Hand-over after the visit to the tunnel and tank inspection company.

They run their own survey crews and want a caged quadcopter that carries a lidar where there is no satellite reception. It will bump into walls daily. They fly it, repair it and pay for every broken part.

**What they need**
- 100 craft a year.
- Passes 600 mm manways: at most 550 mm across and 450 mm high.
- At most 2.5 kg ready to fly, without payload. It also lifts 0.2 kg of their instruments.
- Six minutes' hover without payload, at 620 W, on the packs they own: 22.2 V, 3,300 mAh, 480 g, 58 x 105 x 38 mm.
- Takes knocks of 65 N on the top, sides or edge of the cage, and landings of 130 N on a flat floor.
- Stands unaided on a floor sloping 15 degrees.
- A crew changes any one damaged cage member on site within 15 minutes, with hand tools and no glue.
- Dry sites only.

**What it must carry**
- Their dome lidar: 65 mm square, 265 g, 6.5 W, four M3 threads 5 mm deep on 48 x 36 mm, M12 plug at the back. It sees all round, from 7 degrees below level to 52 above. The cage may hide at most 5% of the level sweep.
- Flight electronics with the usual 30.5 mm square hole pattern.

**Money and making**
The structure, without motors, electronics, lidar and battery, should cost us no more than 600 euros. We are a small machining and sheet-metal shop, and the structure is to be made here. We do not cut carbon laminate and have no nylon powder printer.

# The design

**Rotors that fit a manway**

I budget 1.9 kg and expect nearer 2.3 kg once the cage can take knocks. At 2.3 kg, 65 N is almost three times the weight and 130 N almost six times.

The rotors fix the width. Five-inch propellers (127 mm) at 140 mm radius reach out to 203.5 mm. With ring and wire joints outside them, the craft is 483 mm across, which leaves 58 mm each side in a 600 mm manway. Six-inch propellers, with the same gap to the tower, would make it about 534 mm. They cut the ideal hover power by a sixth, but nearly halve that clearance and lengthen every cage member. By the sum below, five inches is enough for six minutes on the company's pack, which is still to be tested, though at some 665 W and not the 620 W asked for, so it wins.

**A wire cage on one flat ring**

Ducts round the rotors would leave the lidar bare. A moulded cage would protect everything, but a mould of 20,000 euros, spread over the first 100 craft, takes 200 of the 600 euros. I use bent wires and one flat ring instead.

The ring is 480 mm outside, 450 inside and 3 thick. Four spokes, 11 mm wide, run inward to the motors. Eight wires arch to a hub at the top and eight run down to a foot. The tower of decks hangs from the ring by its arms, with 59 mm between the battery strap and the foot hub, as room for the lower cage to flex.

**Wires thin enough to see past**

The wires are 3 mm spring steel, hardened to 48 HRC. From the dome's centre, eight of them hide about 7.5 of 360 degrees at level, or 2%.

A 65 N knock bends a wire with an estimated 2.9 N m. Its section modulus is π x 3³/32 = 2.65 mm³, so the stress is about 1,090 MPa. The wire springs back from 3.8 N m. Aluminium 6061 with the same margin would need 5.4 mm, weigh no less and hide 3.8%.

**Joints a crew can undo**

Bonded wires would be lighter, but a bent one would send the cage back to us. Here a short elbow passes through the ring at each of eight stations, and an aluminium sleeve couples each leg to a wire. An M2.5 set screw on a ground flat holds each end in its sleeve. The far ends are hooked into the hubs, so the hooks carry the pull and the hub screws only take out play. One sleeve shape serves twelve of the sixteen places.

**The ring's material is the compromise**

Decks and arm tubes are phenolic laminate, but the ring is aluminium 6061-T6. A landing puts 130/4 = 32.5 N on each spoke. With a lever of 70 mm to the inner end of the spoke's narrow part and a modulus of 11 x 3²/6 = 16.5 mm³, that is up to 138 MPa, which is more than I trust phenolic with. The aluminium yields at about 240 MPa. A phenolic ring would also buckle from about 55 N on its edge, short of the 65 N. The price of aluminium is about 110 g, which lifts hover power from 620 W to some 665 W. I take the ring that holds, and report the power below.

**Arms and tower**

Each arm is a 16 mm tube with a 1 mm wall, clamped between two decks and dowelled at its root. At the clamp's edge, 183 mm in from the cage's wires, a landing gives up to 32.5 x 183 / 166 mm³ = 36 MPa. A rotor's thrust of 12 N, 91 mm away, gives 7 MPa. The dowel's holes weaken the tube 7 mm further in, and the stress at their edges has still to be worked out against the laminate's strength.

The lidar stands on top, with its dome's centre 299 mm above the floor. Its lowest line of sight passes about 40 mm above the propellers. The hub plate is 55 mm above the dome, and the craft is 397 mm high.

The battery hangs lowest, in a padded tray. The deck above it carries the computer, radio and flow camera, with foam tape and strap slots for the payload.

**Thrust and power**

With payload the craft weighs about 2.5 kg, so each rotor lifts 6.1 N in hover. Full thrust is 12 N, about twice that.

| Each rotor | Needs | Available |
|---|---|---|
| Hover without payload | 0.06 N m | 0.10 N m rated |
| Full thrust | 0.13 N m at 31,000 rpm | 0.19 N m for ten seconds |
| Current at full thrust | 0.13/0.0049 = 27 A | 55 A per controller channel |

There is no gearing. The motor's two 4 x 9 x 4 bearings take the thrust. Motors, propellers, controllers, computer, radio and connectors are bought.

Six minutes at 665 W is 66.5 Wh, and the pack holds 22.2 x 3.3 = 73 Wh.

**Leads**

Three motor leads run through each tube to a plug in its end, with slack to draw it out through a window in the motor seat. A cable tie takes the pull of the battery plug off the solder pads. The lidar's lead loops down behind the tower and splits into power and Ethernet. No two signal sockets on one board take the same plug.

**Making a hundred a year**

Nothing needs its own mould or die.
- Plates are routed flat, so each is one outline with holes.
- Wires are bent soft, because the hooks turn on a 4.5 mm radius, and are hardened afterwards.
- Sleeves and posts are turned; clamps, motor seats and the hub plate are milled.
- The aluminium ring, lidar mount and battery tray are laser cut, and the tray is bent.
- Top hub, foot hub and foot clips are printed in PETG filament, since there is no powder printer.

**Assembly and service**

The arm joint comes first, with the wired speed controller inside it. The motor seats then hang loose on the tubes. The flat ring serves as their jig: motor screws draw the seats onto it, and only then are the collars closed. Decks and lidar follow. The lower cage is built on its foot and pinned to the ring by the elbows, then the upper wires and hub go on.

To change an upper wire, a crew undoes one set screw and four hub screws. A lower wire comes out downward, past the foot ring, so it needs one set screw, four foot screws and all sixteen clip screws. The battery slides out between the wires.

**Check against the brief**

- Width 483 mm of 550, height 397 mm of 450: met.
- Mass: the pieces add up to about 2.3 kg, over my 1.9 kg budget and under 2.5. To be weighed with the ring's joints and the battery link, which that sum leaves out.
- Six minutes at 620 W: missed, because the craft takes some 665 W with the aluminium ring. Six minutes then take 66.5 of the pack's 73 Wh, which leaves 9%. The ring's joints and the battery link below take a little more, so the time must be tested with all of them on. Will the company accept that power instead of 620 W?
- Payload 0.2 kg: met on calculated thrust. Hover then falls to a little over five minutes.
- Fit of lidar, battery and 30.5 mm electronics: met, with mount holes on 48 x 36 mm, 105 mm between the tray's end pads and deck holes 30.5 mm square. Hidden level sweep 2% of 5%: met. At the top edge of its view it is about 6%.
- 15 degree slope: met against tipping. With the centre of mass near 180 mm it shifts 48 mm, inside the foot's 95 mm radius. Not sliding takes a friction of 0.27 under the foot, which is to be tested.
- 65 N on wires and crown: to be tested, and repeatedly, since the craft bumps into walls daily. I estimate that the crown buckles at about twice that load.
- 65 N on the ring's edge: to be tested. Between two arms phenolic would buckle from about 55 N. Aluminium is at least six times as stiff, so I expect it to hold to some 6 x 55 = 330 N.
- 130 N landing: to be tested. On the spoke stress above the aluminium ring has a margin of 240/138 = 1.7 against yielding. How far the lower wires bend, and with what stress, must be calculated first.
- Change in 15 minutes: to be tested for the wires, elbows, sleeves, hubs and foot. I count it as missed for the ring, which is held by sixteen motor screws and all eight elbows. Before release it must become four bolted quarters; the joints' weight and their strength in an edge knock and a landing have to be worked out, and the change timed. No cage member is glued, but screws that go into metal take a fresh drop of threadlocker. Will the company allow that, or must they get a dry locking patch?
- Dry sites: met. Boards and motors are open, so dust gets in. I have to ask how dusty the sites are, and whether the boards need a coating.
- 100 a year: no special tooling is needed, but the shop's hours are still to be counted.
- 600 euros: not costed. Material, hours and bought parts must be added up before release.
- Made here: no piece needs carbon laminate or nylon powder. Whether the shop can harden the wires and anodise is to be settled.

The cage keeps walls from the propellers, not fingers. The battery plug is handled only with the craft disarmed. That misses what a hand beside the blades needs, and I can't count on the leads of the company's packs to reach the cage's edge. Before release the craft's plus lead must get a link there that is plugged in from outside the cage, last on and first off. Where it sits safe from knocks, and how its leads are held clear of the propellers, has to be worked out. The model doesn't have these two changes yet: its ring is still one piece, and its plus lead has no such link.

design.py (build123d, millimetres) builds the pieces and their assembly, and ends with product, the parts list, where each made piece names the folder of its shop programs. Its other words: bodies: what moves as one, the first standing still; joins: how the copies of a body hold; joints: a tree, each at 0 in the pose drawn; cables: drawn only; order: each copy with the way it comes from, and how far; show: about six seconds of the product at work; in_place: wound, tied or threaded where it sits; yearly: how many are made in a year; spec: the ratings, loads, sizes and flows of such a product; drives: what moves each axis; tools: tool points with their payload; balances: it walks, flies, swims or balances. Part 1 of 3:

FILE: design.py
"""Caged quadcopter with a dome lidar. It faces +x, between two arms, and stands on its foot ring."""
from math import cos, radians, sin, tan

from build123d import *


ON = (Align.CENTER, Align.CENTER, Align.MIN)
M2, M2_PITCH, M3, M3_CLEAR, M3_PITCH = 2, 0.4, 3, 3.2, 0.5
QUADRANTS = ((1, -1), (-1, -1), (-1, 1), (1, 1))

RING_OD, RING_ID, RING_T, RING_TOP = 480, 450, 3, 200
SPOKE_W, SPOKE_BLEND, SPOKE_PAD_D = 11, 8, 36
STATION_R = (RING_OD + RING_ID) / 4
ARM_ANGLES = (315, 225, 135, 45)  # front right, rear right, rear left, front left
SIDE_ANGLES = (285, 255, 105, 75)
SPARE_ANGLES, SPARE_D = (345, 195, 165, 15), 4.5
RIB_ANGLES = ARM_ANGLES + SIDE_ANGLES

# Ribs and elbows are spring steel wire, bent soft and then hardened: they spring back from 3.8 N m
RIB_D, RIB_BORE, RIB_BEND, TIGHT_BEND, LEAD_IN, RIB_HRC = 3, 3.2, 15, 4.5, 0.3, 48
MAIN_SLANT, SIDE_SLANT = 30, 16  # below the elbows, outward from upright
MAIN_LEAN, SIDE_LEAN = -20, -MAIN_SLANT  # above them, where all stations take the main sleeve
MAIN_RISE, MAIN_BARE = 12, 2.5  # from the ring's middle to a main elbow's corner, and on to its upper sleeve
SIDE_SLOT, SIDE_SLOT_IN = 4.9, 0.3  # the side elbows have their corners in the ring
SIDE_FOOT_KNEE, SIDE_DROP = 105, 28
MAIN_KNEE, MAIN_CROWN, MAIN_ARC = 88, (120, 375), 280
SIDE_CROWN, SIDE_ARC = 180, 250
MAIN_TOP_Z, SIDE_TOP_Z, RIB_TOP_BEND = 389, 383, 20
MAIN_HOOK, SIDE_HOOK, FOOT_HOOK = (6, 378), (9, 393.5), (10, 15)  # radius and height of the tips that are hooked in the hubs
# An elbow passes through the ring, and a sleeve couples each of its legs to a rib. Nothing is bonded: each wire stops on the sleeve's web, and a set screw on its flat holds and clocks it
SLEEVE_D, SLEEVE_L, SLEEVE_EDGE = 7, 21, 0.5
SOCKET_BORE, SOCKET_L = 3.1, 10
FLAT_AT, FLAT_L, FLAT_X = 4, 3.5, 1.2  # from the wire's tip, and from its axis; the flats face out of the cage
SET_D, SET_PITCH, SET_L = 2.5, 0.45, 2.5  # M2.5 set screws
SET_ZS = (SOCKET_L - FLAT_AT, SLEEVE_L - SOCKET_L + FLAT_AT)

# Hubs and foot
HUB_D, HUB_H, HUB_Z, HUB_GAP = 33, 20, 377, 0.5  # the gap lets the screws draw hub and plate onto the ribs
HUB_PLATE_T = SIDE_TOP_Z - RIB_D / 2 - HUB_Z
HUB_SCREWS = [(10 * sx, 2.7 * sy) for sx, sy in QUADRANTS]
HUB_SCREW_L, HUB_SINK = 16, 3.5
GROOVE_W, GROOVE_FLARE, HOOK_ROOM = 3.3, 0.4, 0.3
TONGUE_FROM, TONGUE_L, TONGUE_W, TONGUE_H = MAIN_HOOK[0] + TIGHT_BEND, 5.5, 2.8, MAIN_TOP_Z - SIDE_TOP_Z
FOOT_OD, FOOT_ID, FOOT_T = 190, 166, 3
FOOT_R = (FOOT_OD + FOOT_ID) / 4
FOOT_RIB_Z = FOOT_T + RIB_D / 2
FOOT_HUB_D, FOOT_HUB_TOP, FOOT_NUT_Z = 44, 16.5, 8.5
FOOT_SCREW_R, FOOT_SINK_D = 17, 6.72  # a screw between each main rib and its side rib
FOOT_CORE_D, FOOT_CORE_PITCH, FOOT_CORE_H = 12, 13.5, 11
CLIP_SPAN, CLIP_W, CLIP_T, CLIP_PITCH = 28, 8, 5.2, 20
CLIP_IN, CLIP_OUT, CLIP_H, CLIP_GAP = 9, 6, 6.7, 0.3  # the gap lets the screws draw the clip onto its rib
CLIP_SCREW, CLIP_CLEAR, CLIP_PILOT, CLIP_SINK_D = 2.5, 2.7, 2, 5

# Arms
MOTOR_R, ARM_Z = 140, 202
TUBE_D, TUBE_WALL, TUBE_FROM, TUBE_L = 16, 1, 34, 73
CLAMP_R, CLAMP_L, CLAMP_W, CLAMP_H, CLAMP_GAP, CLAMP_CORNER = 42, 14, 33, 10, 0.6, 2.5
CLAMP_PITCH = (8, 27)  # along and across the tube
DOWEL_D, DOWEL_L, DOWEL_CLEAR = 2.5, 5, 2.6  # a dowel in each clamp half enters deck and tube
DOWEL_SEAT = 2.48  # reamed under size: both ends of the dowel are open, and only the press fit keeps it
TUBE_PLAY = 0.3  # before the seat's stop: the ring sets the seats' places and levels them, and the collars are closed last
PAD_D, PAD_T, NECK_W, NECK_BLEND = 38, 6, 20, 6
PAD_BORE, PAD_VENT_D, PAD_VENT_R = 7, 6, 13.5
POCKET_R, POCKET_W, POCKET_DEEP, POCKET_ARC = 14, 6, 4.5, 240  # under the pad
COLLAR_L, COLLAR_D, COLLAR_SPAN, COLLAR_PITCH, COLLAR_BLEND = 13, 20, 33, 26, 3.5
SADDLE_EAR, CAP_EAR, SPOT_D, STOP_T, LEAD_BORE = 5.5, 4, 6, 3, 11
WINDOW_L, WINDOW_W, WINDOW_CORNER = 11, 12, 3
CAP_FLUTES, CAP_FLUTE_D, CAP_FLUTE_DEEP = (-24, 0, 24), 3, 0.6
SEAT_AXIS = ARM_Z - RING_TOP
SEAT_STOP = TUBE_FROM + TUBE_L + TUBE_PLAY - MOTOR_R
COLLAR_X = SEAT_STOP - COLLAR_L / 2

# Motor, 2207 class: four M3 on a 16 mm circle, M5 propeller shaft
MOTOR_Z, MOTOR_PCD = RING_TOP + PAD_T, 16
BASE_D, BASE_T, STEM_D, STEM_H = 25, 4, 11, 14.5
STATOR_D, STATOR_H, STATOR_Z = 22, 7, 6
BELL_D, BELL_WALL, BELL_Z, BELL_TOP = 30, 1.5, 4.5, 16.5
SHAFT_D, STUD_D, STUD_L, PROP_SEAT, PROP_SEAT_D = 4, 5, 13, 19.5, 11
BEARING_D, BEARING_W, BEARING_ZS = 9, 4, (1.5, 10.5)  # 684 bearings
LEAD_OUT, LEAD_Z = 14, 2.4
# Each motor's MT30 connector lies in the end of its tube, and is drawn out through the seat's window
MT30_R, MT30_L, MT30_NOSE, MT30_CORNER, MT30_PIN_R = 97, 9, 5, 2.7, 2
SLACK = (2, 2, 4, 6, 6, 6, 6, 6, 6, 6, 4, 2, 2)  # radii of the leads' two loose turns in the tube, every 60 degrees; they give 22 mm
# Propellers 5 x 4.3 inch, clear; the craft needs them to fly
PROP_HUB_D, PROP_HUB_H = 13, 7
BLADE = [(4, 6, 2.4, 34), (12, 10, 2, 36), (22, 14, 1.6, 35), (35, 15, 1.3, 26), (48, 12.5, 1, 20), (58, 8.5, 0.8, 17), (63.5, 3, 0.6, 15)]  # radius, chord, thickness, angle

# Tower; each Z is a deck's underside
DECK_T, DECK_AF, DECK_DIAGONAL, DECK_CORNER = 2, 96, 102, 3
POST_D, SHORT_POST, LONG_POST, POST_THREAD, POST_EDGE = 6, 30, 60, 8, 0.3
LOWER_Z, UPPER_Z = ARM_Z - CLAMP_H - DECK_T, ARM_Z + CLAMP_H
TOP_Z, BOTTOM_Z = UPPER_Z + DECK_T + SHORT_POST, LOWER_Z - LONG_POST - DECK_T
FLOOR_Z = BOTTOM_Z + DECK_T
BOTTOM_X, BOTTOM_Y, BOTTOM_CORNER = (-38, 55), (-82, 88), 9
STACK, DECK_WINDOW = 30.5, 22  # flight stack pattern, M3
STACK_HOLES = [(sx * STACK / 2, sy * STACK / 2) for sx, sy in QUADRANTS]

# Lidar, Mid-360 class: four M3 on 48 x 36 below, M12 socket behind
LIDAR_W, LIDAR_H, LIDAR_COLLAR_D, LIDAR_COLLAR_Z = 65, 33, 56, 41
LIDAR_SLOTS, LIDAR_SLOT_W, LIDAR_SLOT_PITCH, LIDAR_SLOT_DEEP = 8, 5, 7.7, 15
LIDAR_STEP_D, LIDAR_STEP_Z, LIDAR_SEAM, LIDAR_EDGE = 59, 35, 0.6, 1.6
DOME_D, DOME_CENTRE, DOME_TOP, DOME_WALL, DOME_EYE_D, DOME_EYE_DEEP = 48, 44, 67, 1.2, 10, 0.4
LIDAR_HOLES, LIDAR_THREAD = [(24 * sx, 18 * sy) for sx, sy in QUADRANTS], 5
LIDAR_SOCKET_Z, LIDAR_SOCKET_L, PLUG_NUT_L, PLUG_L, PLUG_DROP = 16, 10, 14, 36, 9
STANDOFF, MOUNT_T, MOUNT_W, MOUNT_LOBE_W, MOUNT_WINDOW = 6, 3, 62, 10, (36, 36, 8)
STANDOFF_STUD, STANDOFF_THREAD, PILLAR_THREAD = 6, 4, 8
MOUNT_HOLES = [(37 * sx, 28 * sy) for sx, sy in QUADRANTS]
MOUNT_EARS = [(43 * sx, 34 * sy) for sx, sy in QUADRANTS]
MOUNT_Z = TOP_Z + DECK_T + STANDOFF
LIDAR_Z = MOUNT_Z + MOUNT_T
PLUG_X, PLUG_Z = -LIDAR_W / 2 - 3, LIDAR_Z + LIDAR_SOCKET_Z

# Boards
BOARD_T = 1.6
POWER_L, POWER_W, POWER_CORNER, POWER_PILLAR, POWER_STUD = 64, 54, 3, 10, 12
POWER_Z = LOWER_Z - POWER_PILLAR - BOARD_T
POWER_IN_Y, POWER_SIDE_Y, POWER_LIDAR_X = -5.5, 6.5, -4  # the sockets' places on the edges
POWER_IN_PITCH, POWER_PEG_D, POWER_PEG_IN = 3, 3, 4.6  # Micro-Fit 3.0
ESC_L, ESC_W, ESC_CORNER, ESC_PADS, ESC_PAD_Y = 44, 46, 4, (10.5, 7, 3.5), 21
ESC_FEED, ESC_FEED_PAD, ESC_PAD_T = (-19, 5), (5, 6), 0.3
LOCK_NUT_H = 4
ESC_Z = LOWER_Z + DECK_T + LOCK_NUT_H
FUSE_D, FUSE_L, FUSE_LEG, FUSE_LEG_T, FUSE_Y = 4, 12, 4, 0.8, 7.5
FC_L, FC_W, FC_PILLAR, FC_STUD, GROMMET_T, FC_PORT_YS = 52, 44, 25, 10, 2, (-16.5, -6, 3.5, 14.5)
FC_Z = ESC_Z + BOARD_T + FC_PILLAR + GROMMET_T
PORT_L, PORT_H, PORT_PITCH, PORT_ENDS = 6, 4.25, 1.25, 4.5  # JST GH
POWER_PORT = (9.6, 5.9, 4.8)  # JST PH, two ways
FEED_D, FEED_TIE_X = 4.5, -40  # the 12 AWG leads, and where they are tied up to the deck
COMPUTER_X, COMPUTER_L, COMPUTER_W, COMPUTER_SPACER = 8, 70, 75, 16
COMPUTER_PITCH, COMPUTER_PORTS, COMPUTER_SIDE_PORTS, COMPUTER_USB_Y = (52, 54), (-14, -4, 9), (-8, 14), 5
COMPUTER_HOLES = [(COMPUTER_X + sx * COMPUTER_PITCH[0] / 2, sy * COMPUTER_PITCH[1] / 2) for sx, sy in QUADRANTS]
COMPUTER_Z = FLOOR_Z + COMPUTER_SPACER
MODULE_T, COOLER_H, COOLER_FINS, COOLER_HOLES = 4, 11, 8, [(17 * sx, 27 * sy) for sx, sy in QUADRANTS]
COOLER_W, FAN_D, FAN_PORT_X, INLET = 45, 36, 37, (60, 40, 8)  # the fan draws through the deck, and blows out along its fins
RADIO_SIZE, RADIO_FLOOR, RADIO_WELL_D = (60, 64, 17), 4, 6.2  # it leaves the computer's sockets free
RADIO_Z = COMPUTER_Z + BOARD_T + STANDOFF
CAMERA_AT, CAMERA_SIZE, CAMERA_PITCH = (-30, -66), (26, 26, 16), 18
# Lens and range finder sit in a 45 degree face beyond the deck's edge, and see the floor through the cage's wide rear gap, past foot and ribs
CAMERA_FACE, CAMERA_LENS, CAMERA_LENS_Y, RANGE_WINDOW, RANGE_Y, CAMERA_SCREW_X = 7, 7, 7, (4, 6), -1, 3
CAMERA_USB_Z, CAMERA_PORT_AT = 10, (-6, 4)
USB_W, USB_H, USB_IN, USB_L, USB_GRIP = 8.3, 2.5, 6.5, 32, 0.02  # USB-C
RECEIVER_AT, RECEIVER_SIZE, TAPE_T = (0, -33), (18, 11, 3), 1
PAYLOAD_PAD_AT, PAYLOAD_PAD = (23, -70), (46, 13)
CAP_D, CAP_L, CAP_SLEEVE_L, CAP_AT = 10, 23, 10, (6, -47)
SPLITTER_D, SPLITTER_L, SPLITTER_Z, SPLITTER_WAY = 10, 20, 158, 217
# An aerial is tied on by its flat foot; its stem holds the half-wave dipole clear of the metal, slanting down
AERIAL_FOOT, AERIAL_STEM, AERIAL_D, AERIAL_L, AERIAL_DROOP = (20, 4, 3), 15, 3, 60, 40
AERIAL_R, AERIAL_AT = 179, (8, 84)
TIE_W, TIE_T, TIE_SLOT, CAP_TIE_X = 2.5, 1, (6, 2.5), 2

# Battery, strapped between the padded lips of a tray under the bottom deck
PACK_VOLTS = 22.2
BATTERY_SIZE, BATTERY_Y, BATTERY_PAD, END_PAD = (58, 105, 38), 6, (50, 16, 4), (50, 7, 2)
TRAY_W, TRAY_T, TRAY_BEND, TRAY_LIP, TRAY_CORNER, TRAY_WINDOW = 62, 1, 1, 12, 3, (40, 32)
TRAY_PILLAR, TRAY_STUD, SHORT_THREAD = 8, 8, 5.5
TRAY_TOP = BOTTOM_Z - TRAY_PILLAR
TRAY_FLAT = BATTERY_SIZE[1] + 2 * (END_PAD[2] - TRAY_BEND)
BATTERY_Z = TRAY_TOP - TRAY_T - BATTERY_PAD[2] - BATTERY_SIZE[2]
STRAP_W, STRAP_T, STRAP_YS, STRAP_NOTCH = 16, 1.5, (-28, 28), 18
XT60_AT, XT60_WAY, XT60_L, XT60_PITCH = (-72, -31, 191), (0.45, 0.35, 0.82), 12, 7.2


def polar(r, angle, across=0):
    a = radians(angle)
    return r * cos(a) - across * sin(a), r * sin(a) + across * cos(a)


def toward(point, slant, length):
    """From (radius, height), so far along a line that leans outward from upright by slant."""
    return point[0] + length * sin(radians(slant)), point[1] + length * cos(radians(slant))


def mirrored(x, y):
    return [(sx * x, sy * y) for sx, sy in QUADRANTS]


POST_X, POST_Y = polar(CLAMP_R + CLAMP_PITCH[0] / 2, 45, -CLAMP_PITCH[1] / 2)
BOLT_X, BOLT_Y = polar(CLAMP_R - CLAMP_PITCH[0] / 2, 45, -CLAMP_PITCH[1] / 2)
SHORT_POSTS, LONG_POSTS = mirrored(POST_X, POST_Y), mirrored(POST_Y, POST_X)
CLAMP_BOLTS = mirrored(BOLT_X, BOLT_Y) + mirrored(BOLT_Y, BOLT_X)
MOTOR_HOLES = [polar(MOTOR_PCD / 2, a) for a in ARM_ANGLES]
PAD_VENTS = [polar(PAD_VENT_R, a) for a in (-90, 0, 90)]
DOWELS, HOOK_HOLES = [polar(CLAMP_R, a) for a in ARM_ANGLES], [polar(MAIN_HOOK[0], a) for a in ARM_ANGLES]
CAMERA_SCREWS = [(CAMERA_SCREW_X, s * CAMERA_PITCH / 2) for s in (-1, 1)]
CAMERA_HOLES = [(CAMERA_AT[0] + x, CAMERA_AT[1] + y) for x, y in CAMERA_SCREWS]
FOOT_SCREWS = [polar(FOOT_SCREW_R, (main + side) / 2) for main, side in zip(ARM_ANGLES, SIDE_ANGLES)]
CLIP_HOLES = [polar(FOOT_R, a, s * CLIP_PITCH / 2) for a in RIB_ANGLES for s in (-1, 1)]
FEED_SPAN = 2 * ESC_FEED[1] + FEED_D
SPLITTER_AT = tuple(p + q for p, q in zip(LONG_POSTS[1], polar((POST_D + SPLITTER_D) / 2, SPLITTER_WAY)))

# (radius, height) of the elbows' corners, and of the sleeves' slanted ends: the ring lies on the lower ones, and the side stations' upper ones hold it down
STATION = (STATION_R, RING_TOP - RING_T / 2)
MAIN_CORNER = toward(STATION, MAIN_SLANT, MAIN_RISE)
MAIN_UNDER, SIDE_UNDER = (toward(STATION, slant, -RING_T / 2 / cos(radians(slant))) for slant in (MAIN_SLANT, SIDE_SLANT))
MAIN_OVER, SIDE_OVER = toward(MAIN_CORNER, MAIN_LEAN, MAIN_BARE), toward(STATION, SIDE_LEAN, RING_T / 2 / cos(radians(SIDE_LEAN)))

# Corners of the wires' centre lines, and the radius of each bend
RIB_END, HOOKED_FOOT = SLEEVE_L - SOCKET_L, [FOOT_HOOK, (FOOT_HOOK[0], FOOT_RIB_Z)]
MAIN_LOWER = [*HOOKED_FOOT, toward(STATION, MAIN_SLANT, (FOOT_RIB_Z - STATION[1]) / cos(radians(MAIN_SLANT))), toward(MAIN_UNDER, MAIN_SLANT, -RIB_END)], [TIGHT_BEND, RIB_BEND]
SIDE_LOWER = [*HOOKED_FOOT, (SIDE_FOOT_KNEE, FOOT_RIB_Z), toward(STATION, SIDE_SLANT, -SIDE_DROP), toward(SIDE_UNDER, SIDE_SLANT, -RIB_END)], [TIGHT_BEND, RIB_BEND, RIB_BEND]
MAIN_UPPER = [MAIN_HOOK, (MAIN_HOOK[0], MAIN_TOP_Z), (RIB_TOP_BEND, MAIN_TOP_Z), MAIN_CROWN, toward(MAIN_CORNER, MAIN_LEAN, MAIN_KNEE), toward(MAIN_OVER, MAIN_LEAN, RIB_END)], [TIGHT_BEND, RIB_BEND, MAIN_ARC, RIB_BEND]
SIDE_UPPER = [SIDE_HOOK, (SIDE_HOOK[0], SIDE_TOP_Z), (RIB_TOP_BEND, SIDE_TOP_Z), toward(STATION, SIDE_LEAN, SIDE_CROWN), toward(SIDE_OVER, SIDE_LEAN, RIB_END)], [TIGHT_BEND, RIB_BEND, SIDE_ARC]
MAIN_ELBOW = [toward(MAIN_UNDER, MAIN_SLANT, -SOCKET_L), MAIN_CORNER, toward(MAIN_OVER, MAIN_LEAN, SOCKET_L)], [TIGHT_BEND]
SIDE_ELBOW = [toward(SIDE_UNDER, SIDE_SLANT, -SOCKET_L), STATION, toward(SIDE_OVER, SIDE_LEAN, SOCKET_L)], [TIGHT_BEND]


# ---------------------------------------------------------------- cage

def make_equator_ring():
    with BuildPart() as ring:
        with BuildSketch() as plan:
            Circle(RING_OD / 2)
            Circle(RING_ID / 2, mode=Mode.SUBTRACT)
            with PolarLocations((MOTOR_R + STATION_R) / 2, 4, ARM_ANGLES[-1]):
                Rectangle(STATION_R - MOTOR_R, SPOKE_W)
            with PolarLocations(MOTOR_R, 4, ARM_ANGLES[-1]):
                Circle(SPOKE_PAD_D / 2)
            roots = [v for v in plan.vertices() if any(abs(abs(polar(v.X, -a, v.Y)[1]) - SPOKE_W / 2) < 0.01 for a in ARM_ANGLES)]
            fillet(roots, SPOKE_BLEND)
            with PolarLocations(MOTOR_R, 4, ARM_ANGLES[-1]):
                Circle(PAD_BORE / 2, mode=Mode.SUBTRACT)
                with Locations(*MOTOR_HOLES):
                    Circle(M3_CLEAR / 2, mode=Mode.SUBTRACT)
            with Locations(*[Location(polar(STATION_R, a), a) for a in ARM_ANGLES]):
                SlotOverall(RIB_BORE / cos(radians(MAIN_SLANT)) + RING_T * tan(radians(MAIN_SLANT)), RIB_BORE, mode=Mode.SUBTRACT)
            with Locations(*[Location(polar(STATION_R - SIDE_SLOT_IN, a), a) for a in SIDE_ANGLES]):
                SlotOverall(SIDE_SLOT, RIB_BORE, mode=Mode.SUBTRACT)
            with Locations(*[polar(STATION_R, a) for a in SPARE_ANGLES]):
                Circle(SPARE_D / 2, mode=Mode.SUBTRACT)
        extrude(amount=RING_T)
    return ring.part


def wire_ends(corners):
    """A plane on the first and on the last tip, with z into the wire and x out of the cage."""
    points = [Vector(r, 0, z) for r, z in corners]
    return [Plane(tip, x_dir=(near - tip).cross(Vector(1, 0, 0)).cross(near - tip), z_dir=near - tip) for tip, near in (points[:2], points[:-3:-1])]


def rib(corners, radii, both_flat=False):
    """A bent wire with a flat near its last tip, or near both."""
    first, last = wire_ends(corners)
    with BuildPart() as rod:
        with BuildLine(Plane.XZ) as centre:
            FilletPolyline(*corners, radius=radii)
        with BuildSketch(first):
            Circle(RIB_D / 2)
        sweep(path=centre.wire())
        chamfer(rod.faces().filter_by(GeomType.PLANE).edges(), LEAD_IN)
        with Locations(*[first] * both_flat, last), Locations((FLAT_X, 0, FLAT_AT)):
            Box(RIB_D, RIB_D, FLAT_L, align=(Align.MIN, Align.CENTER, Align.CENTER), mode=Mode.SUBTRACT)
    return rod.part


def make_main_upper_rib():
    return rib(*MAIN_UPPER)


def make_side_upper_rib():
    return rib(*SIDE_UPPER)


def make_main_lower_rib():
    return rib(*MAIN_LOWER)


def make_side_lower_rib():
    return rib(*SIDE_LOWER)


def make_main_elbow():
    return rib(*MAIN_ELBOW, both_flat=True)


def make_side_elbow():
    return rib(*SIDE_ELBOW, both_flat=True)


def sleeve(slant):
    """The rib enters at z = 0, the elbow at the slanted end, which bears on the ring."""
    with BuildPart() as tube:
        Cylinder(SLEEVE_D / 2, SLEEVE_L + SLEEVE_D, align=ON)
        chamfer(tube.edges().group_by(Axis.Z)[0], SLEEVE_EDGE)
        with Locations(Rot(180, 0, 0)):
            CounterSinkHole(SOCKET_BORE / 2, SOCKET_BORE / 2 + LEAD_IN, SOCKET_L, counter_sink_angle=90)
        with Locations((0, 0, RIB_END)):
            Cylinder(SOCKET_BORE / 2, SLEEVE_L, align=ON, mode=Mode.SUBTRACT)
        split(bisect_by=Plane((0, 0, SLEEVE_L), z_dir=(-sin(radians(slant)), 0, cos(radians(slant)))), keep=Keep.BOTTOM)
        with Locations(*[Pos(0, 0, z) * Rot(0, 90, 0) for z in SET_ZS]):
            Cylinder(SET_D / 2, SLEEVE_D, align=ON, mode=Mode.SUBTRACT)
    return tube.part


def make_main_sleeve():
    return sleeve(MAIN_SLANT)


def make_side_sleeve():
    return sleeve(SIDE_SLANT)


def grooves(angles, start, base, rib_z):
    """Sections of the grooves, flared and open downward at base, whose round roofs lie on the ribs."""
    with BuildSketch(*[Plane(polar(start, a), polar(1, a + 90), polar(1, a)) for a in angles]) as section:
        with Locations((0, rib_z + RIB_D / 2 - HUB_H)):
            SlotOverall(2 * HUB_H, GROOVE_W, rotation=90)
        with Locations((0, base)):
            Rectangle(*[(GROOVE_W + 2 * GROOVE_FLARE) * sin(radians(45))] * 2, rotation=45)
    return section.sketch.faces()


def hook_pocket(hook, rib_z):
    """The room for a hook that points up: a blind hole for its tip, and a ramp that leads it there."""
    r, tip, roof = hook[0], hook[1] + HOOK_ROOM, rib_z + RIB_D / 2
    with BuildPart() as pocket:
        with BuildSketch(Plane.XZ):
            Polygon((r, tip - HUB_H), (r + TIGHT_BEND, tip - HUB_H), (r + TIGHT_BEND, roof), (r, roof + TIGHT_BEND), align=None)
        extrude(amount=GROOVE_W / 2, both=True)
        with Locations((r, 0, tip - HUB_H)):
            Cylinder(GROOVE_W / 2, HUB_H, align=ON)
    return pocket.part


def make_top_hub():
    """The side ribs are hooked up into it, and the main ribs down into its plate."""
    base = HUB_PLATE_T + HUB_GAP
    pocket = Pos(0, 0, -HUB_Z) * hook_pocket(SIDE_HOOK, SIDE_TOP_Z)
    with BuildPart() as hub:
        with Locations((0, 0, base)):
            Cylinder(HUB_D / 2, HUB_H - base, align=ON)
        chamfer(hub.edges().filter_by(GeomType.CIRCLE).sort_by(Axis.Z)[-1], 0.5)
        for angles, start, z in ((ARM_ANGLES, MAIN_HOOK[0] - RIB_D / 2 - HOOK_ROOM, MAIN_TOP_Z), (SIDE_ANGLES, SIDE_HOOK[0] + TIGHT_BEND, SIDE_TOP_Z)):
            extrude(grooves(angles, start, base, z - HUB_Z), amount=HUB_D / 2, mode=Mode.SUBTRACT)
        with Locations(*[Rot(0, 0, a) for a in SIDE_ANGLES]):
            add(pocket, mode=Mode.SUBTRACT)
        with Locations(*[(x, y, HUB_H) for x, y in HUB_SCREWS]):
            CounterBoreHole(1.15, 2.1, HUB_SINK)  # M2 cap screws
    return hub.part


def make_hub_plate():
    """It carries the side ribs on its face and the main ribs on four tongues, which clock the hub; the hub's screws go into it."""
    with BuildPart() as plate:
        Cylinder(HUB_D / 2, HUB_PLATE_T, align=ON)
        with Locations(*[(x, y, HUB_PLATE_T) for x, y in HOOK_HOLES]):
            CounterSinkHole(RIB_BORE / 2, RIB_BORE / 2 + LEAD_IN, counter_sink_angle=90)
        with PolarLocations(TONGUE_FROM + TONGUE_L / 2, 4, ARM_ANGLES[-1]):
            Box(TONGUE_L, TONGUE_W, HUB_PLATE_T + TONGUE_H, align=ON)
        with Locations(*HUB_SCREWS):
            Hole(M2 / 2)
    return plate.part


def make_foot_hub():
    """The ribs' hooks stand in it, which keeps each rib upright. Its grooves have vee roofs, which centre the ribs and print without support."""
    base, half = FOOT_T + HUB_GAP, GROOVE_W / 2
    ridge = FOOT_RIB_Z - base + RIB_D / 2 / sin(radians(45))
    pocket = Pos(0, 0, -base) * hook_pocket(FOOT_HOOK, FOOT_RIB_Z)
    with BuildPart() as hub:
        Cylinder(FOOT_HUB_D / 2, FOOT_HUB_TOP - base, align=ON)
        chamfer(hub.edges().filter_by(GeomType.CIRCLE).sort_by(Axis.Z)[-1], 1)
        with BuildSketch(*[Plane(polar(FOOT_HOOK[0] + TIGHT_BEND, a), polar(1, a + 90), polar(1, a)) for a in RIB_ANGLES]):
            Polygon((0, 0), (half + GROOVE_FLARE, 0), (half, GROOVE_FLARE), (half, ridge - half), (0, ridge), align=None)
            mirror(about=Plane.YZ)
        extrude(amount=FOOT_HUB_D / 2, mode=Mode.SUBTRACT)
        with Locations(*[Rot(0, 0, a) for a in RIB_ANGLES]):
            add(pocket, mode=Mode.SUBTRACT)
        with BuildSketch(Plane.XY.offset(FOOT_NUT_Z - base)):
            with Locations(*FOOT_SCREWS):
                RegularPolygon(2.8, 6, major_radius=False)  # M3 nuts
        extrude(amount=FOOT_HUB_TOP, mode=Mode.SUBTRACT)
        with Locations(*FOOT_SCREWS):
            Hole(1.7)
        with GridLocations(FOOT_CORE_PITCH, 0, 3, 1):
            Cylinder(FOOT_CORE_D / 2, FOOT_CORE_H, align=ON, mode=Mode.SUBTRACT)
    return hub.part


def make_foot_plate():
    """The origin is on the floor."""
    with BuildPart() as plate:
        Cylinder(FOOT_HUB_D / 2, FOOT_T, align=ON)
        with Locations(*[Pos(x, y) * Rot(180, 0, 0) for x, y in FOOT_SCREWS]):
            CounterSinkHole(M3_CLEAR / 2, FOOT_SINK_D / 2, counter_sink_angle=90)
    return plate.part


def make_foot_ring():
    with BuildPart() as ring:
        with BuildSketch():
            Circle(FOOT_OD / 2)
            Circle(FOOT_ID / 2, mode=Mode.SUBTRACT)
        extrude(amount=FOOT_T)
        with Locations(*[Pos(x, y) * Rot(180, 0, 0) for x, y in CLIP_HOLES]):
            CounterSinkHole(CLIP_CLEAR / 2, CLIP_SINK_D / 2, counter_sink_angle=90)
    return ring.part


def make_foot_clip():
    with BuildPart() as clip:
        with BuildSketch():
            RectangleRounded(CLIP_W, CLIP_SPAN, 2)
        extrude(amount=CLIP_T)
        with BuildSketch(Plane.YZ.offset(-CLIP_IN)) as saddle:
            Rectangle(CLIP_W, CLIP_H, align=(Align.CENTER, Align.MIN))
            fillet(saddle.vertices().group_by(Axis.Y)[-1], 1.2)
        extrude(amount=CLIP_IN + CLIP_OUT)
        extrude(grooves([0], -CLIP_IN, 0, RIB_D / 2 - CLIP_GAP), amount=CLIP_IN + CLIP_OUT, mode=Mode.SUBTRACT)
        with GridLocations(0, CLIP_PITCH, 1, 2):
            Hole(CLIP_PILOT / 2)
    return clip.part


# ---------------------------------------------------------------- arms

def make_arm_tube():
    with BuildPart() as tube:
        with BuildSketch(Plane.YZ):
            Circle(TUBE_D / 2)
            Circle(TUBE_D / 2 - TUBE_WALL, mode=Mode.SUBTRACT)
        extrude(amount=TUBE_L)
        with Locations((CLAMP_R - TUBE_FROM, 0)):
            Hole(DOWEL_CLEAR / 2)
    return tube.part


def make_root_clamp():
    """One half of a pair; it stands on its deck, with the tube along x."""
    with BuildPart() as clamp:
        with BuildSketch():
            RectangleRounded(CLAMP_L, CLAMP_W, CLAMP_CORNER)
            with GridLocations(*CLAMP_PITCH, 2, 2):
                Circle(M3_CLEAR / 2, mode=Mode.SUBTRACT)
            Circle(DOWEL_SEAT / 2, mode=Mode.SUBTRACT)  # H7
        extrude(amount=CLAMP_H - CLAMP_GAP / 2)
        with Locations((0, 0, CLAMP_H)):
            Cylinder(TUBE_D / 2, CLAMP_L, rotation=(0, 90, 0), mode=Mode.SUBTRACT)
    return clamp.part


def collar_section(ear, bore):
    """Half a collar with its two ears, above the tube's axis."""
    with BuildSketch() as section:
        Circle(COLLAR_D / 2)
        Rectangle(COLLAR_SPAN, 2 * ear + CLAMP_GAP)
        fillet([v for v in section.vertices() if 1 < abs(v.X) < COLLAR_D / 2 and v.Y > 1], COLLAR_BLEND)
        split(bisect_by=Plane.ZX.offset(CLAMP_GAP / 2))
        if bore:
            Circle(TUBE_D / 2, mode=Mode.SUBTRACT)
    return section.sketch


def seat_plan():
    """Motor pad and neck, as far as the wall that the tube stops on."""
    wall = SEAT_STOP + STOP_T
    with BuildSketch() as plan:
        Circle(PAD_D / 2)
        Rectangle(-wall, NECK_W, align=(Align.MAX, Align.CENTER))
        with Locations((SEAT_STOP, 0)):
            Rectangle(STOP_T, COLLAR_SPAN, align=(Align.MIN, Align.CENTER))
        fillet([v for v in plan.vertices() if abs(abs(v.Y) - NECK_W / 2) < 0.01], NECK_BLEND)
    return plan.sketch


def make_motor_seat():
    """The origin is on the motor's axis, on the face that the spoke is screwed to; x points outward."""
    below = Plane((SEAT_STOP, 0, SEAT_AXIS), x_dir=(0, -1, 0), z_dir=(1, 0, 0))
    with BuildPart() as seat:
        extrude(seat_plan(), amount=PAD_T)
        extrude(below * collar_section(SADDLE_EAR, False), amount=STOP_T, dir=(1, 0, 0))
        extrude(below * collar_section(SADDLE_EAR, True), amount=COLLAR_L, dir=(-1, 0, 0))
        with BuildSketch(below):
            Circle(LEAD_BORE / 2)
        extrude(amount=STOP_T + WINDOW_CORNER, mode=Mode.SUBTRACT)
        with BuildSketch():
            with Locations((SEAT_STOP + STOP_T + WINDOW_L / 2, 0)):
                RectangleRounded(WINDOW_L, WINDOW_W, WINDOW_CORNER)
            Circle(PAD_BORE / 2)
            with Locations(*MOTOR_HOLES):
                Circle(M3_CLEAR / 2)
            with Locations(*PAD_VENTS):
                Circle(PAD_VENT_D / 2)
        extrude(amount=PAD_T, mode=Mode.SUBTRACT)
        with BuildSketch():
            with BuildLine(mode=Mode.PRIVATE):
                arc = CenterArc((0, 0), POCKET_R, -POCKET_ARC / 2, POCKET_ARC)
            SlotArc(arc, POCKET_W)
        extrude(amount=POCKET_DEEP, mode=Mode.SUBTRACT)
        with Locations(*[(COLLAR_X, s * COLLAR_PITCH / 2) for s in (-1, 1)]):
            Hole(M3 / 2)
    return seat.part


def make_seat_cap():
    """The origin is on the tube's axis."""
    with BuildPart() as cap:
        extrude(Plane.YZ * collar_section(CAP_EAR, True), amount=COLLAR_L / 2, both=True)
        with BuildSketch(Plane.YZ):
            with Locations(*[toward((0, 0), a, (COLLAR_D + CAP_FLUTE_D) / 2 - CAP_FLUTE_DEEP) for a in CAP_FLUTES]):
                Circle(CAP_FLUTE_D / 2)
        extrude(amount=COLLAR_L, both=True, mode=Mode.SUBTRACT)
        with BuildSketch(Plane.XY.offset(CAP_EAR + CLAMP_GAP / 2)):
            with GridLocations(0, COLLAR_PITCH, 1, 2):
                Circle(SPOT_D / 2)
        extrude(amount=COLLAR_D, mode=Mode.SUBTRACT)
        with GridLocations(0, COLLAR_PITCH, 1, 2):
            Hole(M3_CLEAR / 2)
    return cap.part


# ---------------------------------------------------------------- tower

def octagon():
    with BuildSketch() as plan:
        Rectangle(DECK_AF, DECK_AF)
        Rectangle(DECK_DIAGONAL, DECK_DIAGONAL, rotation=45, mode=Mode.INTERSECT)
        fillet(plan.vertices(), DECK_CORNER)
    return plan.sketch


def make_lower_arm_deck():
    with BuildPart() as deck:
        with BuildSketch():
            add(octagon())
            Circle(DECK_WINDOW / 2, mode=Mode.SUBTRACT)
            with Locations(*SHORT_POSTS, *LONG_POSTS, *CLAMP_BOLTS, *STACK_HOLES):
                Circle(M3_CLEAR / 2, mode=Mode.SUBTRACT)
            with Locations(*DOWELS):
                Circle(DOWEL_CLEAR / 2, mode=Mode.SUBTRACT)
        extrude(amount=DECK_T)
    return deck.part


def make_upper_arm_deck():
    with BuildPart() as deck:
        with BuildSketch():
            add(octagon())
            RectangleRounded(ESC_L + 2, ESC_W + 2, ESC_CORNER + 1, mode=Mode.SUBTRACT)  # the speed controller lifts out through it
            with Locations(*SHORT_POSTS, *LONG_POSTS, *CLAMP_BOLTS):
                Circle(M3_CLEAR / 2, mode=Mode.SUBTRACT)
            with Locations(*DOWELS):
                Circle(DOWEL_CLEAR / 2, mode=Mode.SUBTRACT)
            with Locations((CAP_TIE_X, CAP_AT[1] + CAP_D / 2 + TIE_T / 2), *[(FEED_TIE_X, s * (FEED_SPAN + TIE_T) / 2) for s in (-1, 1)]):
                SlotOverall(*TIE_SLOT, mode=Mode.SUBTRACT)
        extrude(amount=DECK_T)
    return deck.part


def make_top_deck():
    with BuildPart() as deck:
        with BuildSketch():
            add(octagon())
            RectangleRounded(50, 50, 8, mode=Mode.SUBTRACT)
            with PolarLocations(35, 4):
                SlotOverall(26, 6, rotation=90, mode=Mode.SUBTRACT)
            with Locations(*SHORT_POSTS, *MOUNT_HOLES):
                Circle(M3_CLEAR / 2, mode=Mode.SUBTRACT)
        extrude(amount=DECK_T)
    return deck.part


def make_bottom_deck():
    with BuildPart() as deck:
        with BuildSketch():
            with Locations((sum(BOTTOM_X) / 2, sum(BOTTOM_Y) / 2)):
                RectangleRounded(BOTTOM_X[1] - BOTTOM_X[0], BOTTOM_Y[1] - BOTTOM_Y[0], BOTTOM_CORNER)
            with Locations(*LONG_POSTS, *COMPUTER_HOLES, *CAMERA_HOLES):
                Circle(M3_CLEAR / 2, mode=Mode.SUBTRACT)
            with Locations((COMPUTER_X, 0)):
                RectangleRounded(*INLET, mode=Mode.SUBTRACT)
                with GridLocations(0, 104, 1, 2):
                    SlotOverall(32, 4, mode=Mode.SUBTRACT)  # for a payload's strap
            with Locations((AERIAL_AT[0], 2 * AERIAL_AT[1] - BOTTOM_Y[1] - TIE_SLOT[1] / 2)):
                SlotOverall(*TIE_SLOT, mode=Mode.SUBTRACT)
        extrude(amount=DECK_T)
    return deck.part


def tray_plan(length, corner=0):
    """The tray's floor, or with its lips laid flat; the notches keep the straps in place."""
    with BuildSketch() as plan:
        with Locations((0, BATTERY_Y)):
            Rectangle(TRAY_W, length)
        if corner:
            fillet(plan.vertices(), corner)
        RectangleRounded(*TRAY_WINDOW, TRAY_CORNER, mode=Mode.SUBTRACT)
        with Locations(*LONG_POSTS):
            Circle(M3_CLEAR / 2, mode=Mode.SUBTRACT)
        with Locations(*mirrored(TRAY_W / 2, STRAP_YS[1])):
            RectangleRounded(TRAY_W - BATTERY_SIZE[0], STRAP_NOTCH, TRAY_T / 2, mode=Mode.SUBTRACT)
    return plan.sketch


def make_battery_tray():
    """Built lips up; on the craft they point down, and stop the battery at both ends."""
    with BuildPart() as tray:
        with BuildSketch(Plane.YZ):
            for wall, mode in ((0, Mode.ADD), (TRAY_T, Mode.SUBTRACT)):
                radius = TRAY_BEND + TRAY_T - wall
                with Locations((BATTERY_Y, TRAY_LIP)):
                    RectangleRounded(TRAY_FLAT + 2 * radius, 2 * (TRAY_LIP - wall), radius, mode=mode)
            split(bisect_by=Plane.ZX.offset(TRAY_LIP), keep=Keep.BOTTOM)
        extrude(amount=TRAY_W / 2, both=True)
        fillet(tray.edges().filter_by(Axis.Y).group_by(Axis.Z)[-1], TRAY_CORNER)
        with Locations((0, BATTERY_Y)):
            Box(TRAY_W, TRAY_FLAT, TRAY_T, align=ON, mode=Mode.SUBTRACT)
        extrude(tray_plan(TRAY_FLAT), amount=TRAY_T)
    return tray.part


def post(length):
    with BuildPart() as bar:
        Cylinder(POST_D / 2, length, align=ON)
        chamfer(bar.edges().filter_by(GeomType.CIRCLE), POST_EDGE)
        with Locations((0, 0, length), Rot(180, 0, 0)):
            Hole(M3 / 2, POST_THREAD)
            Hole((M3 - M3_PITCH) / 2, POST_THREAD + 2)
    return bar.part


def make_short_post():
    return post(SHORT_POST)


def make_long_post():
    return post(LONG_POST)


def make_lidar_mount():
    """It also spreads the lidar's heat. The outer holes are spare."""
    with BuildPart() as mount:
        with BuildSketch() as plan:
            Rectangle(MOUNT_W, MOUNT_W - MOUNT_LOBE_W)
            for (x, y), hole in zip(MOUNT_EARS, MOUNT_HOLES):
                SlotCenterPoint((3 * hole[0] - 2 * x, 3 * hole[1] - 2 * y), (x, y), MOUNT_LOBE_W)
            fillet([v for v in plan.vertices() if abs(v.X) < MOUNT_W / 2 + 0.01], 4)
            RectangleRounded(*MOUNT_WINDOW, mode=Mode.SUBTRACT)
            with Locations(*LIDAR_HOLES, *MOUNT_HOLES, *MOUNT_EARS):
                Circle(M3_CLEAR / 2, mode=Mode.SUBTRACT)
        extrude(amount=MOUNT_T)
    return mount.part


def make_power_board():
    with BuildPart() as board:
        with BuildSketch():
            RectangleRounded(POWER_L, POWER_W, POWER_CORNER)
            with Locations(*STACK_HOLES):
                Circle(M3_CLEAR / 2, mode=Mode.SUBTRACT)
            with Locations((POWER_PEG_IN - POWER_L / 2, POWER_IN_Y)):
                Circle(POWER_PEG_D / 2, mode=Mode.SUBTRACT)
        extrude(amount=BOARD_T)
    return board.part


def pad(length, width, thickness):
    with BuildPart() as foam:
        with BuildSketch():
            RectangleRounded(length, width, 1)
        extrude(amount=thickness)
    return foam.part


def make_battery_pad():
    return pad(*BATTERY_PAD)


def make_end_pad():
    return pad(*END_PAD)


def make_payload_pad():
    """Foam tape, adhesive on both sides, with its upper liner still on: it holds a payload with about 50 N."""
    return pad(*PAYLOAD_PAD, TAPE_T)


def make_receiver_pad():
    return pad(*RECEIVER_SIZE[:2], TAPE_T)


# ---------------------------------------------------------------- bought: motor and propellers

def make_motor_base():
    with BuildPart() as base:
        with BuildSketch():
            Circle(BASE_D / 2)
            with PolarLocations(BASE_D / 2, 4):
                Circle(4.5, mode=Mode.SUBTRACT)
            with Locations(*MOTOR_HOLES):
                Circle(M3 / 2, mode=Mode.SUBTRACT)
        extrude(amount=BASE_T)
        Cylinder(STEM_D / 2, STEM_H, align=ON)
        Hole(BEARING_D / 2 - 0.5)
        Cylinder(BEARING_D / 2, BEARING_ZS[0] + BEARING_W, align=ON, mode=Mode.SUBTRACT)
        with Locations((0, 0, BEARING_ZS[1])):
            Cylinder(BEARING_D / 2, BEARING_W, align=ON, mode=Mode.SUBTRACT)
    return base.part


def make_motor_stator():
    """Twelve wound teeth, and the sleeve in which the three leads leave."""
    with BuildPart() as stator:
        with BuildSketch(Plane.XY.offset(STATOR_Z)):
            Circle(STATOR_D / 2)
            with PolarLocations(STATOR_D / 2 - 2, 12, 15):
                Rectangle(5, 1.2, mode=Mode.SUBTRACT)
            Circle(STEM_D / 2, mode=Mode.SUBTRACT)
        extrude(amount=STATOR_H)
        for k in range(12):
            with BuildSketch(Plane(polar(6.8, 30 * k) + (STATOR_Z + STATOR_H / 2,), polar(1, 30 * k + 90), polar(1, 30 * k))):
                SlotOverall(STATOR_H + 3.2, 3.3, rotation=90)
            extrude(amount=3.4)
        with Locations((-LEAD_OUT, 0, LEAD_Z)):
            Box(5, 5.6, 2.6, align=(Align.MIN, Align.CENTER, Align.CENTER))
        with Locations((-9.6, 0, LEAD_Z)):
            Box(1.2, 2.4, 3.5, align=ON)
    return stator.part


def make_motor_bearing():
    with BuildPart() as bearing:
        Cylinder(BEARING_D / 2, BEARING_W, align=ON)
        Hole(SHAFT_D / 2 + 0.02)
    return bearing.part


def make_motor_bell():
    """The steel ring with its fourteen magnets."""
    with BuildPart() as bell:
        with Locations((0, 0, BELL_Z)):
            Cylinder(BELL_D / 2, BELL_TOP - BELL_Z, align=ON)
        chamfer(bell.edges().filter_by(GeomType.CIRCLE), 0.6)
        Hole(BELL_D / 2 - BELL_WALL)
        with BuildSketch(Plane.XY.offset(STATOR_Z - 0.5)):
            with PolarLocations(STATOR_D / 2 + 0.3, 14):
                Rectangle(2.4, 4.2, align=(Align.MIN, Align.CENTER))
        extrude(amount=STATOR_H + 1)
    return bell.part


def make_motor_cap():
    """The star of crossing spokes, with the hollow shaft and its end screw."""
    web = STEM_H + 0.6
    with BuildPart() as cap:
        for turn, start, height in ((32, 0, 2), (-32, 14, 1)):
            with BuildSketch(Plane.XY.offset(web)):
                with PolarLocations(PROP_SEAT_D / 2 - 1, 5, start):
                    Rectangle(12, 1.3, rotation=turn, align=(Align.MIN, Align.CENTER))
                Circle(BELL_D / 2 - BELL_WALL, mode=Mode.INTERSECT)
                Circle(PROP_SEAT_D / 2 + 0.5)
            extrude(amount=height)
        with BuildSketch(Plane.XZ):
            Polygon((0, 0.3), (2.8, 0.3), (2.8, BEARING_ZS[0] - 0.05), (SHAFT_D / 2, BEARING_ZS[0] - 0.05), (SHAFT_D / 2, STEM_H + 0.05), (2.8, STEM_H + 0.05), (2.8, web + 0.5),
                    (PROP_SEAT_D / 2, web + 0.5), (PROP_SEAT_D / 2, PROP_SEAT - 1), (PROP_SEAT_D / 2 - 1, PROP_SEAT), (STUD_D / 2, PROP_SEAT), (STUD_D / 2, PROP_SEAT + STUD_L - 0.5),
                    (STUD_D / 2 - 0.5, PROP_SEAT + STUD_L), (1, PROP_SEAT + STUD_L), (1, PROP_SEAT), (0, PROP_SEAT), align=None)
        revolve(axis=Axis.Z)
    return cap.part


def propeller(hand):
    """hand 1 lifts when it turns anticlockwise, seen from above."""
    with BuildPart() as blade:
        for r, chord, thick, angle in BLADE:
            with BuildSketch(Plane.YZ.offset(r) * Location((0, PROP_HUB_H / 2), hand * angle)):
                with BuildLine():
                    ThreePointArc((chord / 2, 0), (0, 0.8 * thick), (-chord / 2, 0))
                    ThreePointArc((-chord / 2, 0), (0, -0.2 * thick), (chord / 2, 0))
                make_face()
        loft()
    with BuildPart() as prop:
        Cylinder(PROP_HUB_D / 2, PROP_HUB_H, rotation=(0, 0, 90), align=ON)
        with PolarLocations(0, 2):
            add(blade.part)
        Hole(STUD_D / 2 + 0.05)
    return prop.part


def make_anticlockwise_propeller():
    return propeller(1)


def make_clockwise_propeller():
    return propeller(-1)


def mt30_section(shrink):
    with BuildSketch(Plane.YZ) as section:
        RegularPolygon(MT30_PIN_R, 3, rotation=90)
        offset(amount=MT30_CORNER - shrink)
    return section.sketch


def make_motor_plug():
    with BuildPart() as plug:
        extrude(mt30_section(0), amount=MT30_L, dir=(1, 0, 0))
        extrude(mt30_section(0.7), amount=MT30_NOSE, dir=(1, 0, 0), mode=Mode.SUBTRACT)
    return plug.part


def make_motor_socket():
    with BuildPart() as socket:
        extrude(mt30_section(0), amount=MT30_L, dir=(-1, 0, 0))
        extrude(mt30_section(0.7), amount=MT30_NOSE, dir=(1, 0, 0))
    return socket.part


# ---------------------------------------------------------------- bought: lidar

def make_lidar_body():
    half = LIDAR_W / 2
    with BuildPart() as gaps:
        with BuildSketch():
            for k in range(LIDAR_SLOTS):
                x = (k - (LIDAR_SLOTS - 1) / 2) * LIDAR_SLOT_PITCH
                with Locations((x, half), (x, -half)):
                    SlotOverall(2 * LIDAR_SLOT_DEEP, LIDAR_SLOT_W, rotation=90)
        extrude(amount=LIDAR_H + 1)
        with BuildSketch(Plane.YZ):
            Trapezoid(LIDAR_W + 8, LIDAR_SLOT_DEEP + 4, 48, align=(Align.CENTER, Align.MIN))  # the slots' sloping floors
        extrude(amount=LIDAR_W, both=True, mode=Mode.SUBTRACT)
        with BuildSketch(Plane.XZ):
            Polygon((0, 0), (DOME_D / 2, 0), (DOME_D / 2, LIDAR_H - 8), (LIDAR_STEP_D / 2 + 0.8, LIDAR_H - 3), (LIDAR_STEP_D / 2 + 0.8, LIDAR_COLLAR_Z), (0, LIDAR_COLLAR_Z), align=None)
        revolve(axis=Axis.Z, mode=Mode.SUBTRACT)
    with BuildPart() as body:
        Box(LIDAR_W, LIDAR_W, LIDAR_H, align=ON)
        fillet(body.edges().filter_by(Axis.X).group_by(Axis.Z)[-1], 5)
        fillet(body.faces().filter_by(Axis.X).edges(), LIDAR_EDGE)
        add(gaps.part, mode=Mode.SUBTRACT)
        with BuildSketch(Plane.XZ):  # the step, and the ring that holds the dome, with the seam between them
            step, collar, seam = LIDAR_STEP_D / 2, LIDAR_COLLAR_D / 2, LIDAR_STEP_Z + LIDAR_SEAM
            Polygon((0, LIDAR_H - 1), (step, LIDAR_H - 1), (step, LIDAR_STEP_Z - 1), (step - 1, LIDAR_STEP_Z), (collar - LIDAR_SEAM, LIDAR_STEP_Z), (collar - LIDAR_SEAM, seam),
                    (collar, seam), (collar, LIDAR_COLLAR_Z - 1), (collar - 1, LIDAR_COLLAR_Z), (0, LIDAR_COLLAR_Z), align=None)
        revolve(axis=Axis.Z)
        with Locations(Plane((-half, 0, LIDAR_SOCKET_Z), z_dir=(-1, 0, 0))):
            Cylinder(8, -half - PLUG_X, align=ON)
            Cylinder(6, LIDAR_SOCKET_L, align=ON)
        with Locations(*LIDAR_HOLES):
            Cylinder(M3 / 2, LIDAR_THREAD, align=ON, mode=Mode.SUBTRACT)
        with Locations((0, 0, LIDAR_COLLAR_Z)):
            Hole(3.05, 12)
    return body.part


def make_lidar_dome():
    with BuildPart() as dome:
        with BuildSketch(Plane.XZ):
            for wall, mode in ((0, Mode.ADD), (DOME_WALL, Mode.SUBTRACT)):
                r, top = DOME_D / 2 - wall, DOME_TOP - wall
                flat = (r * r - (top - DOME_CENTRE) ** 2) ** 0.5
                with BuildLine():
                    Polyline((flat, top), (0, top), (0, LIDAR_COLLAR_Z), (r, LIDAR_COLLAR_Z), (r, DOME_CENTRE))
                    RadiusArc((flat, top), (r, DOME_CENTRE), r)
                make_face(mode=mode)
        revolve(axis=Axis.Z)
        with Locations((0, 0, DOME_TOP)):
            Hole(DOME_EYE_D / 2, DOME_EYE_DEEP)
    return dome.part


def make_lidar_scanner():
    """The turning mirror under the dome"""
    with BuildPart() as head:
        with Locations((0, 0, LIDAR_COLLAR_Z + 0.1)):
            Cylinder(13, 18, align=ON)
        split(bisect_by=Plane((0, 0, LIDAR_COLLAR_Z + 11), z_dir=(1, 0, 2)), keep=Keep.BOTTOM)
        with Locations((0, 0, LIDAR_COLLAR_Z - 11)):
            Cylinder(3, 12, align=ON)
    return head.part


def make_lidar_plug_nut():
    with BuildPart() as nut:
        with BuildSketch():
            Circle(7.5)
            with PolarLocations(7.8, 18):
                Circle(0.6, mode=Mode.SUBTRACT)
            Circle(6, mode=Mode.SUBTRACT)
        extrude(amount=PLUG_NUT_L)
    return nut.part

def make_lidar_plug():
    """Moulded and angled: the lead leaves toward +x, which is down on the craft."""
    with BuildPart() as plug:
        with BuildSketch(Plane.XZ):
            Polygon((0, LIDAR_SOCKET_L - 3), (5.9, LIDAR_SOCKET_L - 3), (5.9, PLUG_NUT_L), (7.3, PLUG_NUT_L), (7.3, PLUG_NUT_L + 14), (6.5, PLUG_NUT_L + 16), (6.5, PLUG_NUT_L + PLUG_L + 3), (4.5, PLUG_NUT_L + PLUG_L + 5), (0, PLUG_NUT_L + PLUG_L + 5), align=None)
        revolve(axis=Axis.Z)
        with Locations(Plane((0, 0, PLUG_NUT_L + PLUG_L), z_dir=(1, 0, 0))):
            Cone(4.4, 3.5, PLUG_DROP, align=ON)
    return plug.part


# ---------------------------------------------------------------- bought: boards and battery

def make_speed_controller():
    with BuildPart() as esc:
        with BuildSketch():
            RectangleRounded(ESC_L, ESC_W, ESC_CORNER)
            with Locations(*STACK_HOLES):
                Circle(M3_CLEAR / 2, mode=Mode.SUBTRACT)
        extrude(amount=BOARD_T)
        with Locations((0, 0, BOARD_T)):
            with GridLocations(3.8, 24, 6, 2), GridLocations(0, 5, 1, 2):
                Box(3.3, 3.3, 1, align=ON)  # twenty-four transistors
            with Locations(*[p for x in ESC_PADS for p in mirrored(x, ESC_PAD_Y)]):
                Box(2.6, 3.4, ESC_PAD_T, align=ON)
            with Locations((ESC_FEED[0], 0)), GridLocations(0, 2 * ESC_FEED[1], 1, 2):
                Box(*ESC_FEED_PAD, ESC_PAD_T, align=ON)
    return esc.part


def make_branch_fuse():
    """Sleeved; its leg lies on the speed controller's plus pad, and its lead leaves toward -x."""
    with BuildPart() as fuse:
        with Locations((-FUSE_LEG - FUSE_L / 2, 0, FUSE_LEG_T / 2)):
            Cylinder(FUSE_D / 2, FUSE_L, rotation=(0, 90, 0))
        fillet(fuse.edges().filter_by(GeomType.CIRCLE), 1)
        Box(FUSE_LEG, FUSE_LEG_T, FUSE_LEG_T, align=(Align.MAX, Align.CENTER, Align.MIN))
    return fuse.part


def make_flight_controller():
    with BuildPart() as fc:
        with BuildSketch():
            RectangleRounded(FC_L, FC_W, 2)
            with Locations(*STACK_HOLES):
                Circle(2.2, mode=Mode.SUBTRACT)
        extrude(amount=BOARD_T)
        with Locations((0, 0, BOARD_T)):
            Box(14, 14, 1.4, align=ON)
            with Locations((-19, 0)):
                Box(12, 14, 1.9, align=ON)  # log card
            with GridLocations(8, 0, 2, 1), Locations((0, 13)):
                Box(3, 3, 0.9, align=ON)  # gyros
    return fc.part


def make_damper():
    with BuildPart() as grommet:
        Cylinder(3.25, 2 * GROMMET_T + BOARD_T, align=ON)
        with Locations((0, 0, GROMMET_T)):
            Cylinder(4, BOARD_T, align=ON, mode=Mode.SUBTRACT)
            Cylinder(2.2, BOARD_T, align=ON)
        Hole(M3_CLEAR / 2)
    return grommet.part


def socket_and_plug(length, width, height):
    """The lead leaves from the origin's face, toward +x."""
    with BuildPart() as port:
        with Locations((-1.5, 0)):
            Box(length - 1.5, width, height, align=(Align.MAX, Align.CENTER, Align.MIN))
        with Locations((0, 0, 0.6)):
            Box(2, width - 1.6, height - 1.4, align=(Align.MAX, Align.CENTER, Align.MIN))
            Box(2, 3, height - 0.6, align=(Align.MAX, Align.CENTER, Align.MIN))
    return port.part


def make_signal_port(ways):
    return socket_and_plug(PORT_L, (ways - 1) * PORT_PITCH + PORT_ENDS, PORT_H)


def make_power_port():
    return socket_and_plug(*POWER_PORT)


def make_computer():
    """Carrier board with its module and USB-C socket underneath."""
    with BuildPart() as board:
        with BuildSketch():
            RectangleRounded(COMPUTER_L, COMPUTER_W, 2)
            with GridLocations(*COMPUTER_PITCH, 2, 2):
                Circle(M3_CLEAR / 2, mode=Mode.SUBTRACT)
        extrude(amount=BOARD_T)
        with Locations((0, 0, -MODULE_T)):
            Box(COOLER_W, 69, MODULE_T, align=ON)
            with Locations((-COMPUTER_L / 2, COMPUTER_USB_Y)):
                Box(8, 10, MODULE_T, align=(Align.MIN, Align.CENTER, Align.MIN))
            with Locations(*COOLER_HOLES):
                Cylinder(1, MODULE_T, align=ON, mode=Mode.SUBTRACT)
        with BuildSketch(Plane((-COMPUTER_L / 2, COMPUTER_USB_Y, -2), (0, 1, 0), (1, 0, 0))):
            SlotOverall(USB_W, USB_H)
        extrude(amount=USB_IN, mode=Mode.SUBTRACT)
    return board.part


def make_cooler():
    with BuildPart() as cooler:
        with Locations((0, 0, -MODULE_T - COOLER_H)):
            Box(COOLER_W, 66, COOLER_H, align=ON)
            with GridLocations(3, 0, 14, 1):
                Box(1.8, 66, COOLER_FINS, align=ON, mode=Mode.SUBTRACT)
            with Locations(*COOLER_HOLES):
                Box(6, 6, COOLER_FINS, align=ON, mode=Mode.SUBTRACT)
                Hole(1.1)
            Cylinder(FAN_D / 2, COOLER_FINS, align=ON, mode=Mode.SUBTRACT)
            Cylinder(8, COOLER_FINS, align=ON)
            with Locations((0, 0, 4)), PolarLocations(12, 7):
                Box(10, 0.8, 6, rotation=(40, 0, 0))
    return cooler.part


def make_data_radio():
    length, width, height = RADIO_SIZE
    with BuildPart() as case:
        with BuildSketch():
            RectangleRounded(length, width, 2)
        extrude(amount=height)
        chamfer(case.edges().group_by(Axis.Z)[-1], 0.5)
        with Locations((0, 0, height)), GridLocations(*COMPUTER_PITCH, 2, 2):
            CounterBoreHole(M3_CLEAR / 2, RADIO_WELL_D / 2, height - RADIO_FLOOR)
    return case.part


def make_flow_camera():
    length, width, height = CAMERA_SIZE
    face = Plane(((CAMERA_FACE - length) / 2, 0, CAMERA_FACE / 2), x_dir=(1, 0, -1), z_dir=(-1, 0, -1))
    with BuildPart() as camera:
        with BuildSketch():
            RectangleRounded(length, width, 3)
        extrude(amount=height)
        chamfer(camera.edges().group_by(Axis.Z)[-1], 1.5)
        split(bisect_by=face, keep=Keep.BOTTOM)
        with BuildSketch(face):
            with Locations((0, -CAMERA_LENS_Y)):
                Circle(CAMERA_LENS / 2)
            with Locations((0, -RANGE_Y)):
                RectangleRounded(*RANGE_WINDOW, 1)
        extrude(amount=-0.5, mode=Mode.SUBTRACT)
        with Locations(*CAMERA_SCREWS):
            Cylinder(M3 / 2, 6, align=ON, mode=Mode.SUBTRACT)
        with BuildSketch(Plane((-length / 2, 0, CAMERA_USB_Z), (0, 1, 0), (1, 0, 0))):
            SlotOverall(USB_W, USB_H)
        extrude(amount=USB_IN, mode=Mode.SUBTRACT)
    return camera.part


def make_usb_plug():
    """It goes in toward +x."""
    with BuildPart() as plug:
        with BuildSketch(Plane.YZ):
            SlotOverall(USB_W + USB_GRIP, USB_H + USB_GRIP)
        extrude(amount=USB_IN)
        for x, width, height in ((0, 15, 9), (-USB_L + 10, 15, 9), (-USB_L, 8, 6)):
            with BuildSketch(Plane.YZ.offset(x)):
                RectangleRounded(width, height, 2.5)
        loft(ruled=True)
    return plug.part


def make_receiver():
    with BuildPart() as receiver:
        Box(*RECEIVER_SIZE, align=ON)
        chamfer(receiver.edges().group_by(Axis.Z)[-1], 0.6)
    return receiver.part


def make_aerial():
    """The origin is on the face that is tied to the plate; the lead enters at -x, and the dipole slants toward -y."""
    length, width, height = AERIAL_FOOT
    whip = Plane(((length - width) / 2, 0, -height / 2), z_dir=(0, -cos(radians(AERIAL_DROOP)), -sin(radians(AERIAL_DROOP))))
    with BuildPart() as aerial:
        with Locations(whip.offset(AERIAL_STEM)):
            Cylinder(AERIAL_D / 2, AERIAL_L, align=ON)
        chamfer(aerial.edges().filter_by(GeomType.CIRCLE), 0.4)
        with Locations(whip):
            Cylinder(AERIAL_D / 2 - 0.5, AERIAL_STEM, align=ON)
        with Locations((0, 0, -height)):
            Box(*AERIAL_FOOT, align=ON)
    return aerial.part


def make_capacitor():
    with BuildPart() as can:
        with Locations(Plane.YZ.offset(-CAP_L)):
            Cylinder(CAP_D / 2, CAP_L, align=ON)
        fillet(can.edges().filter_by(GeomType.CIRCLE), 0.8)
    return can.part
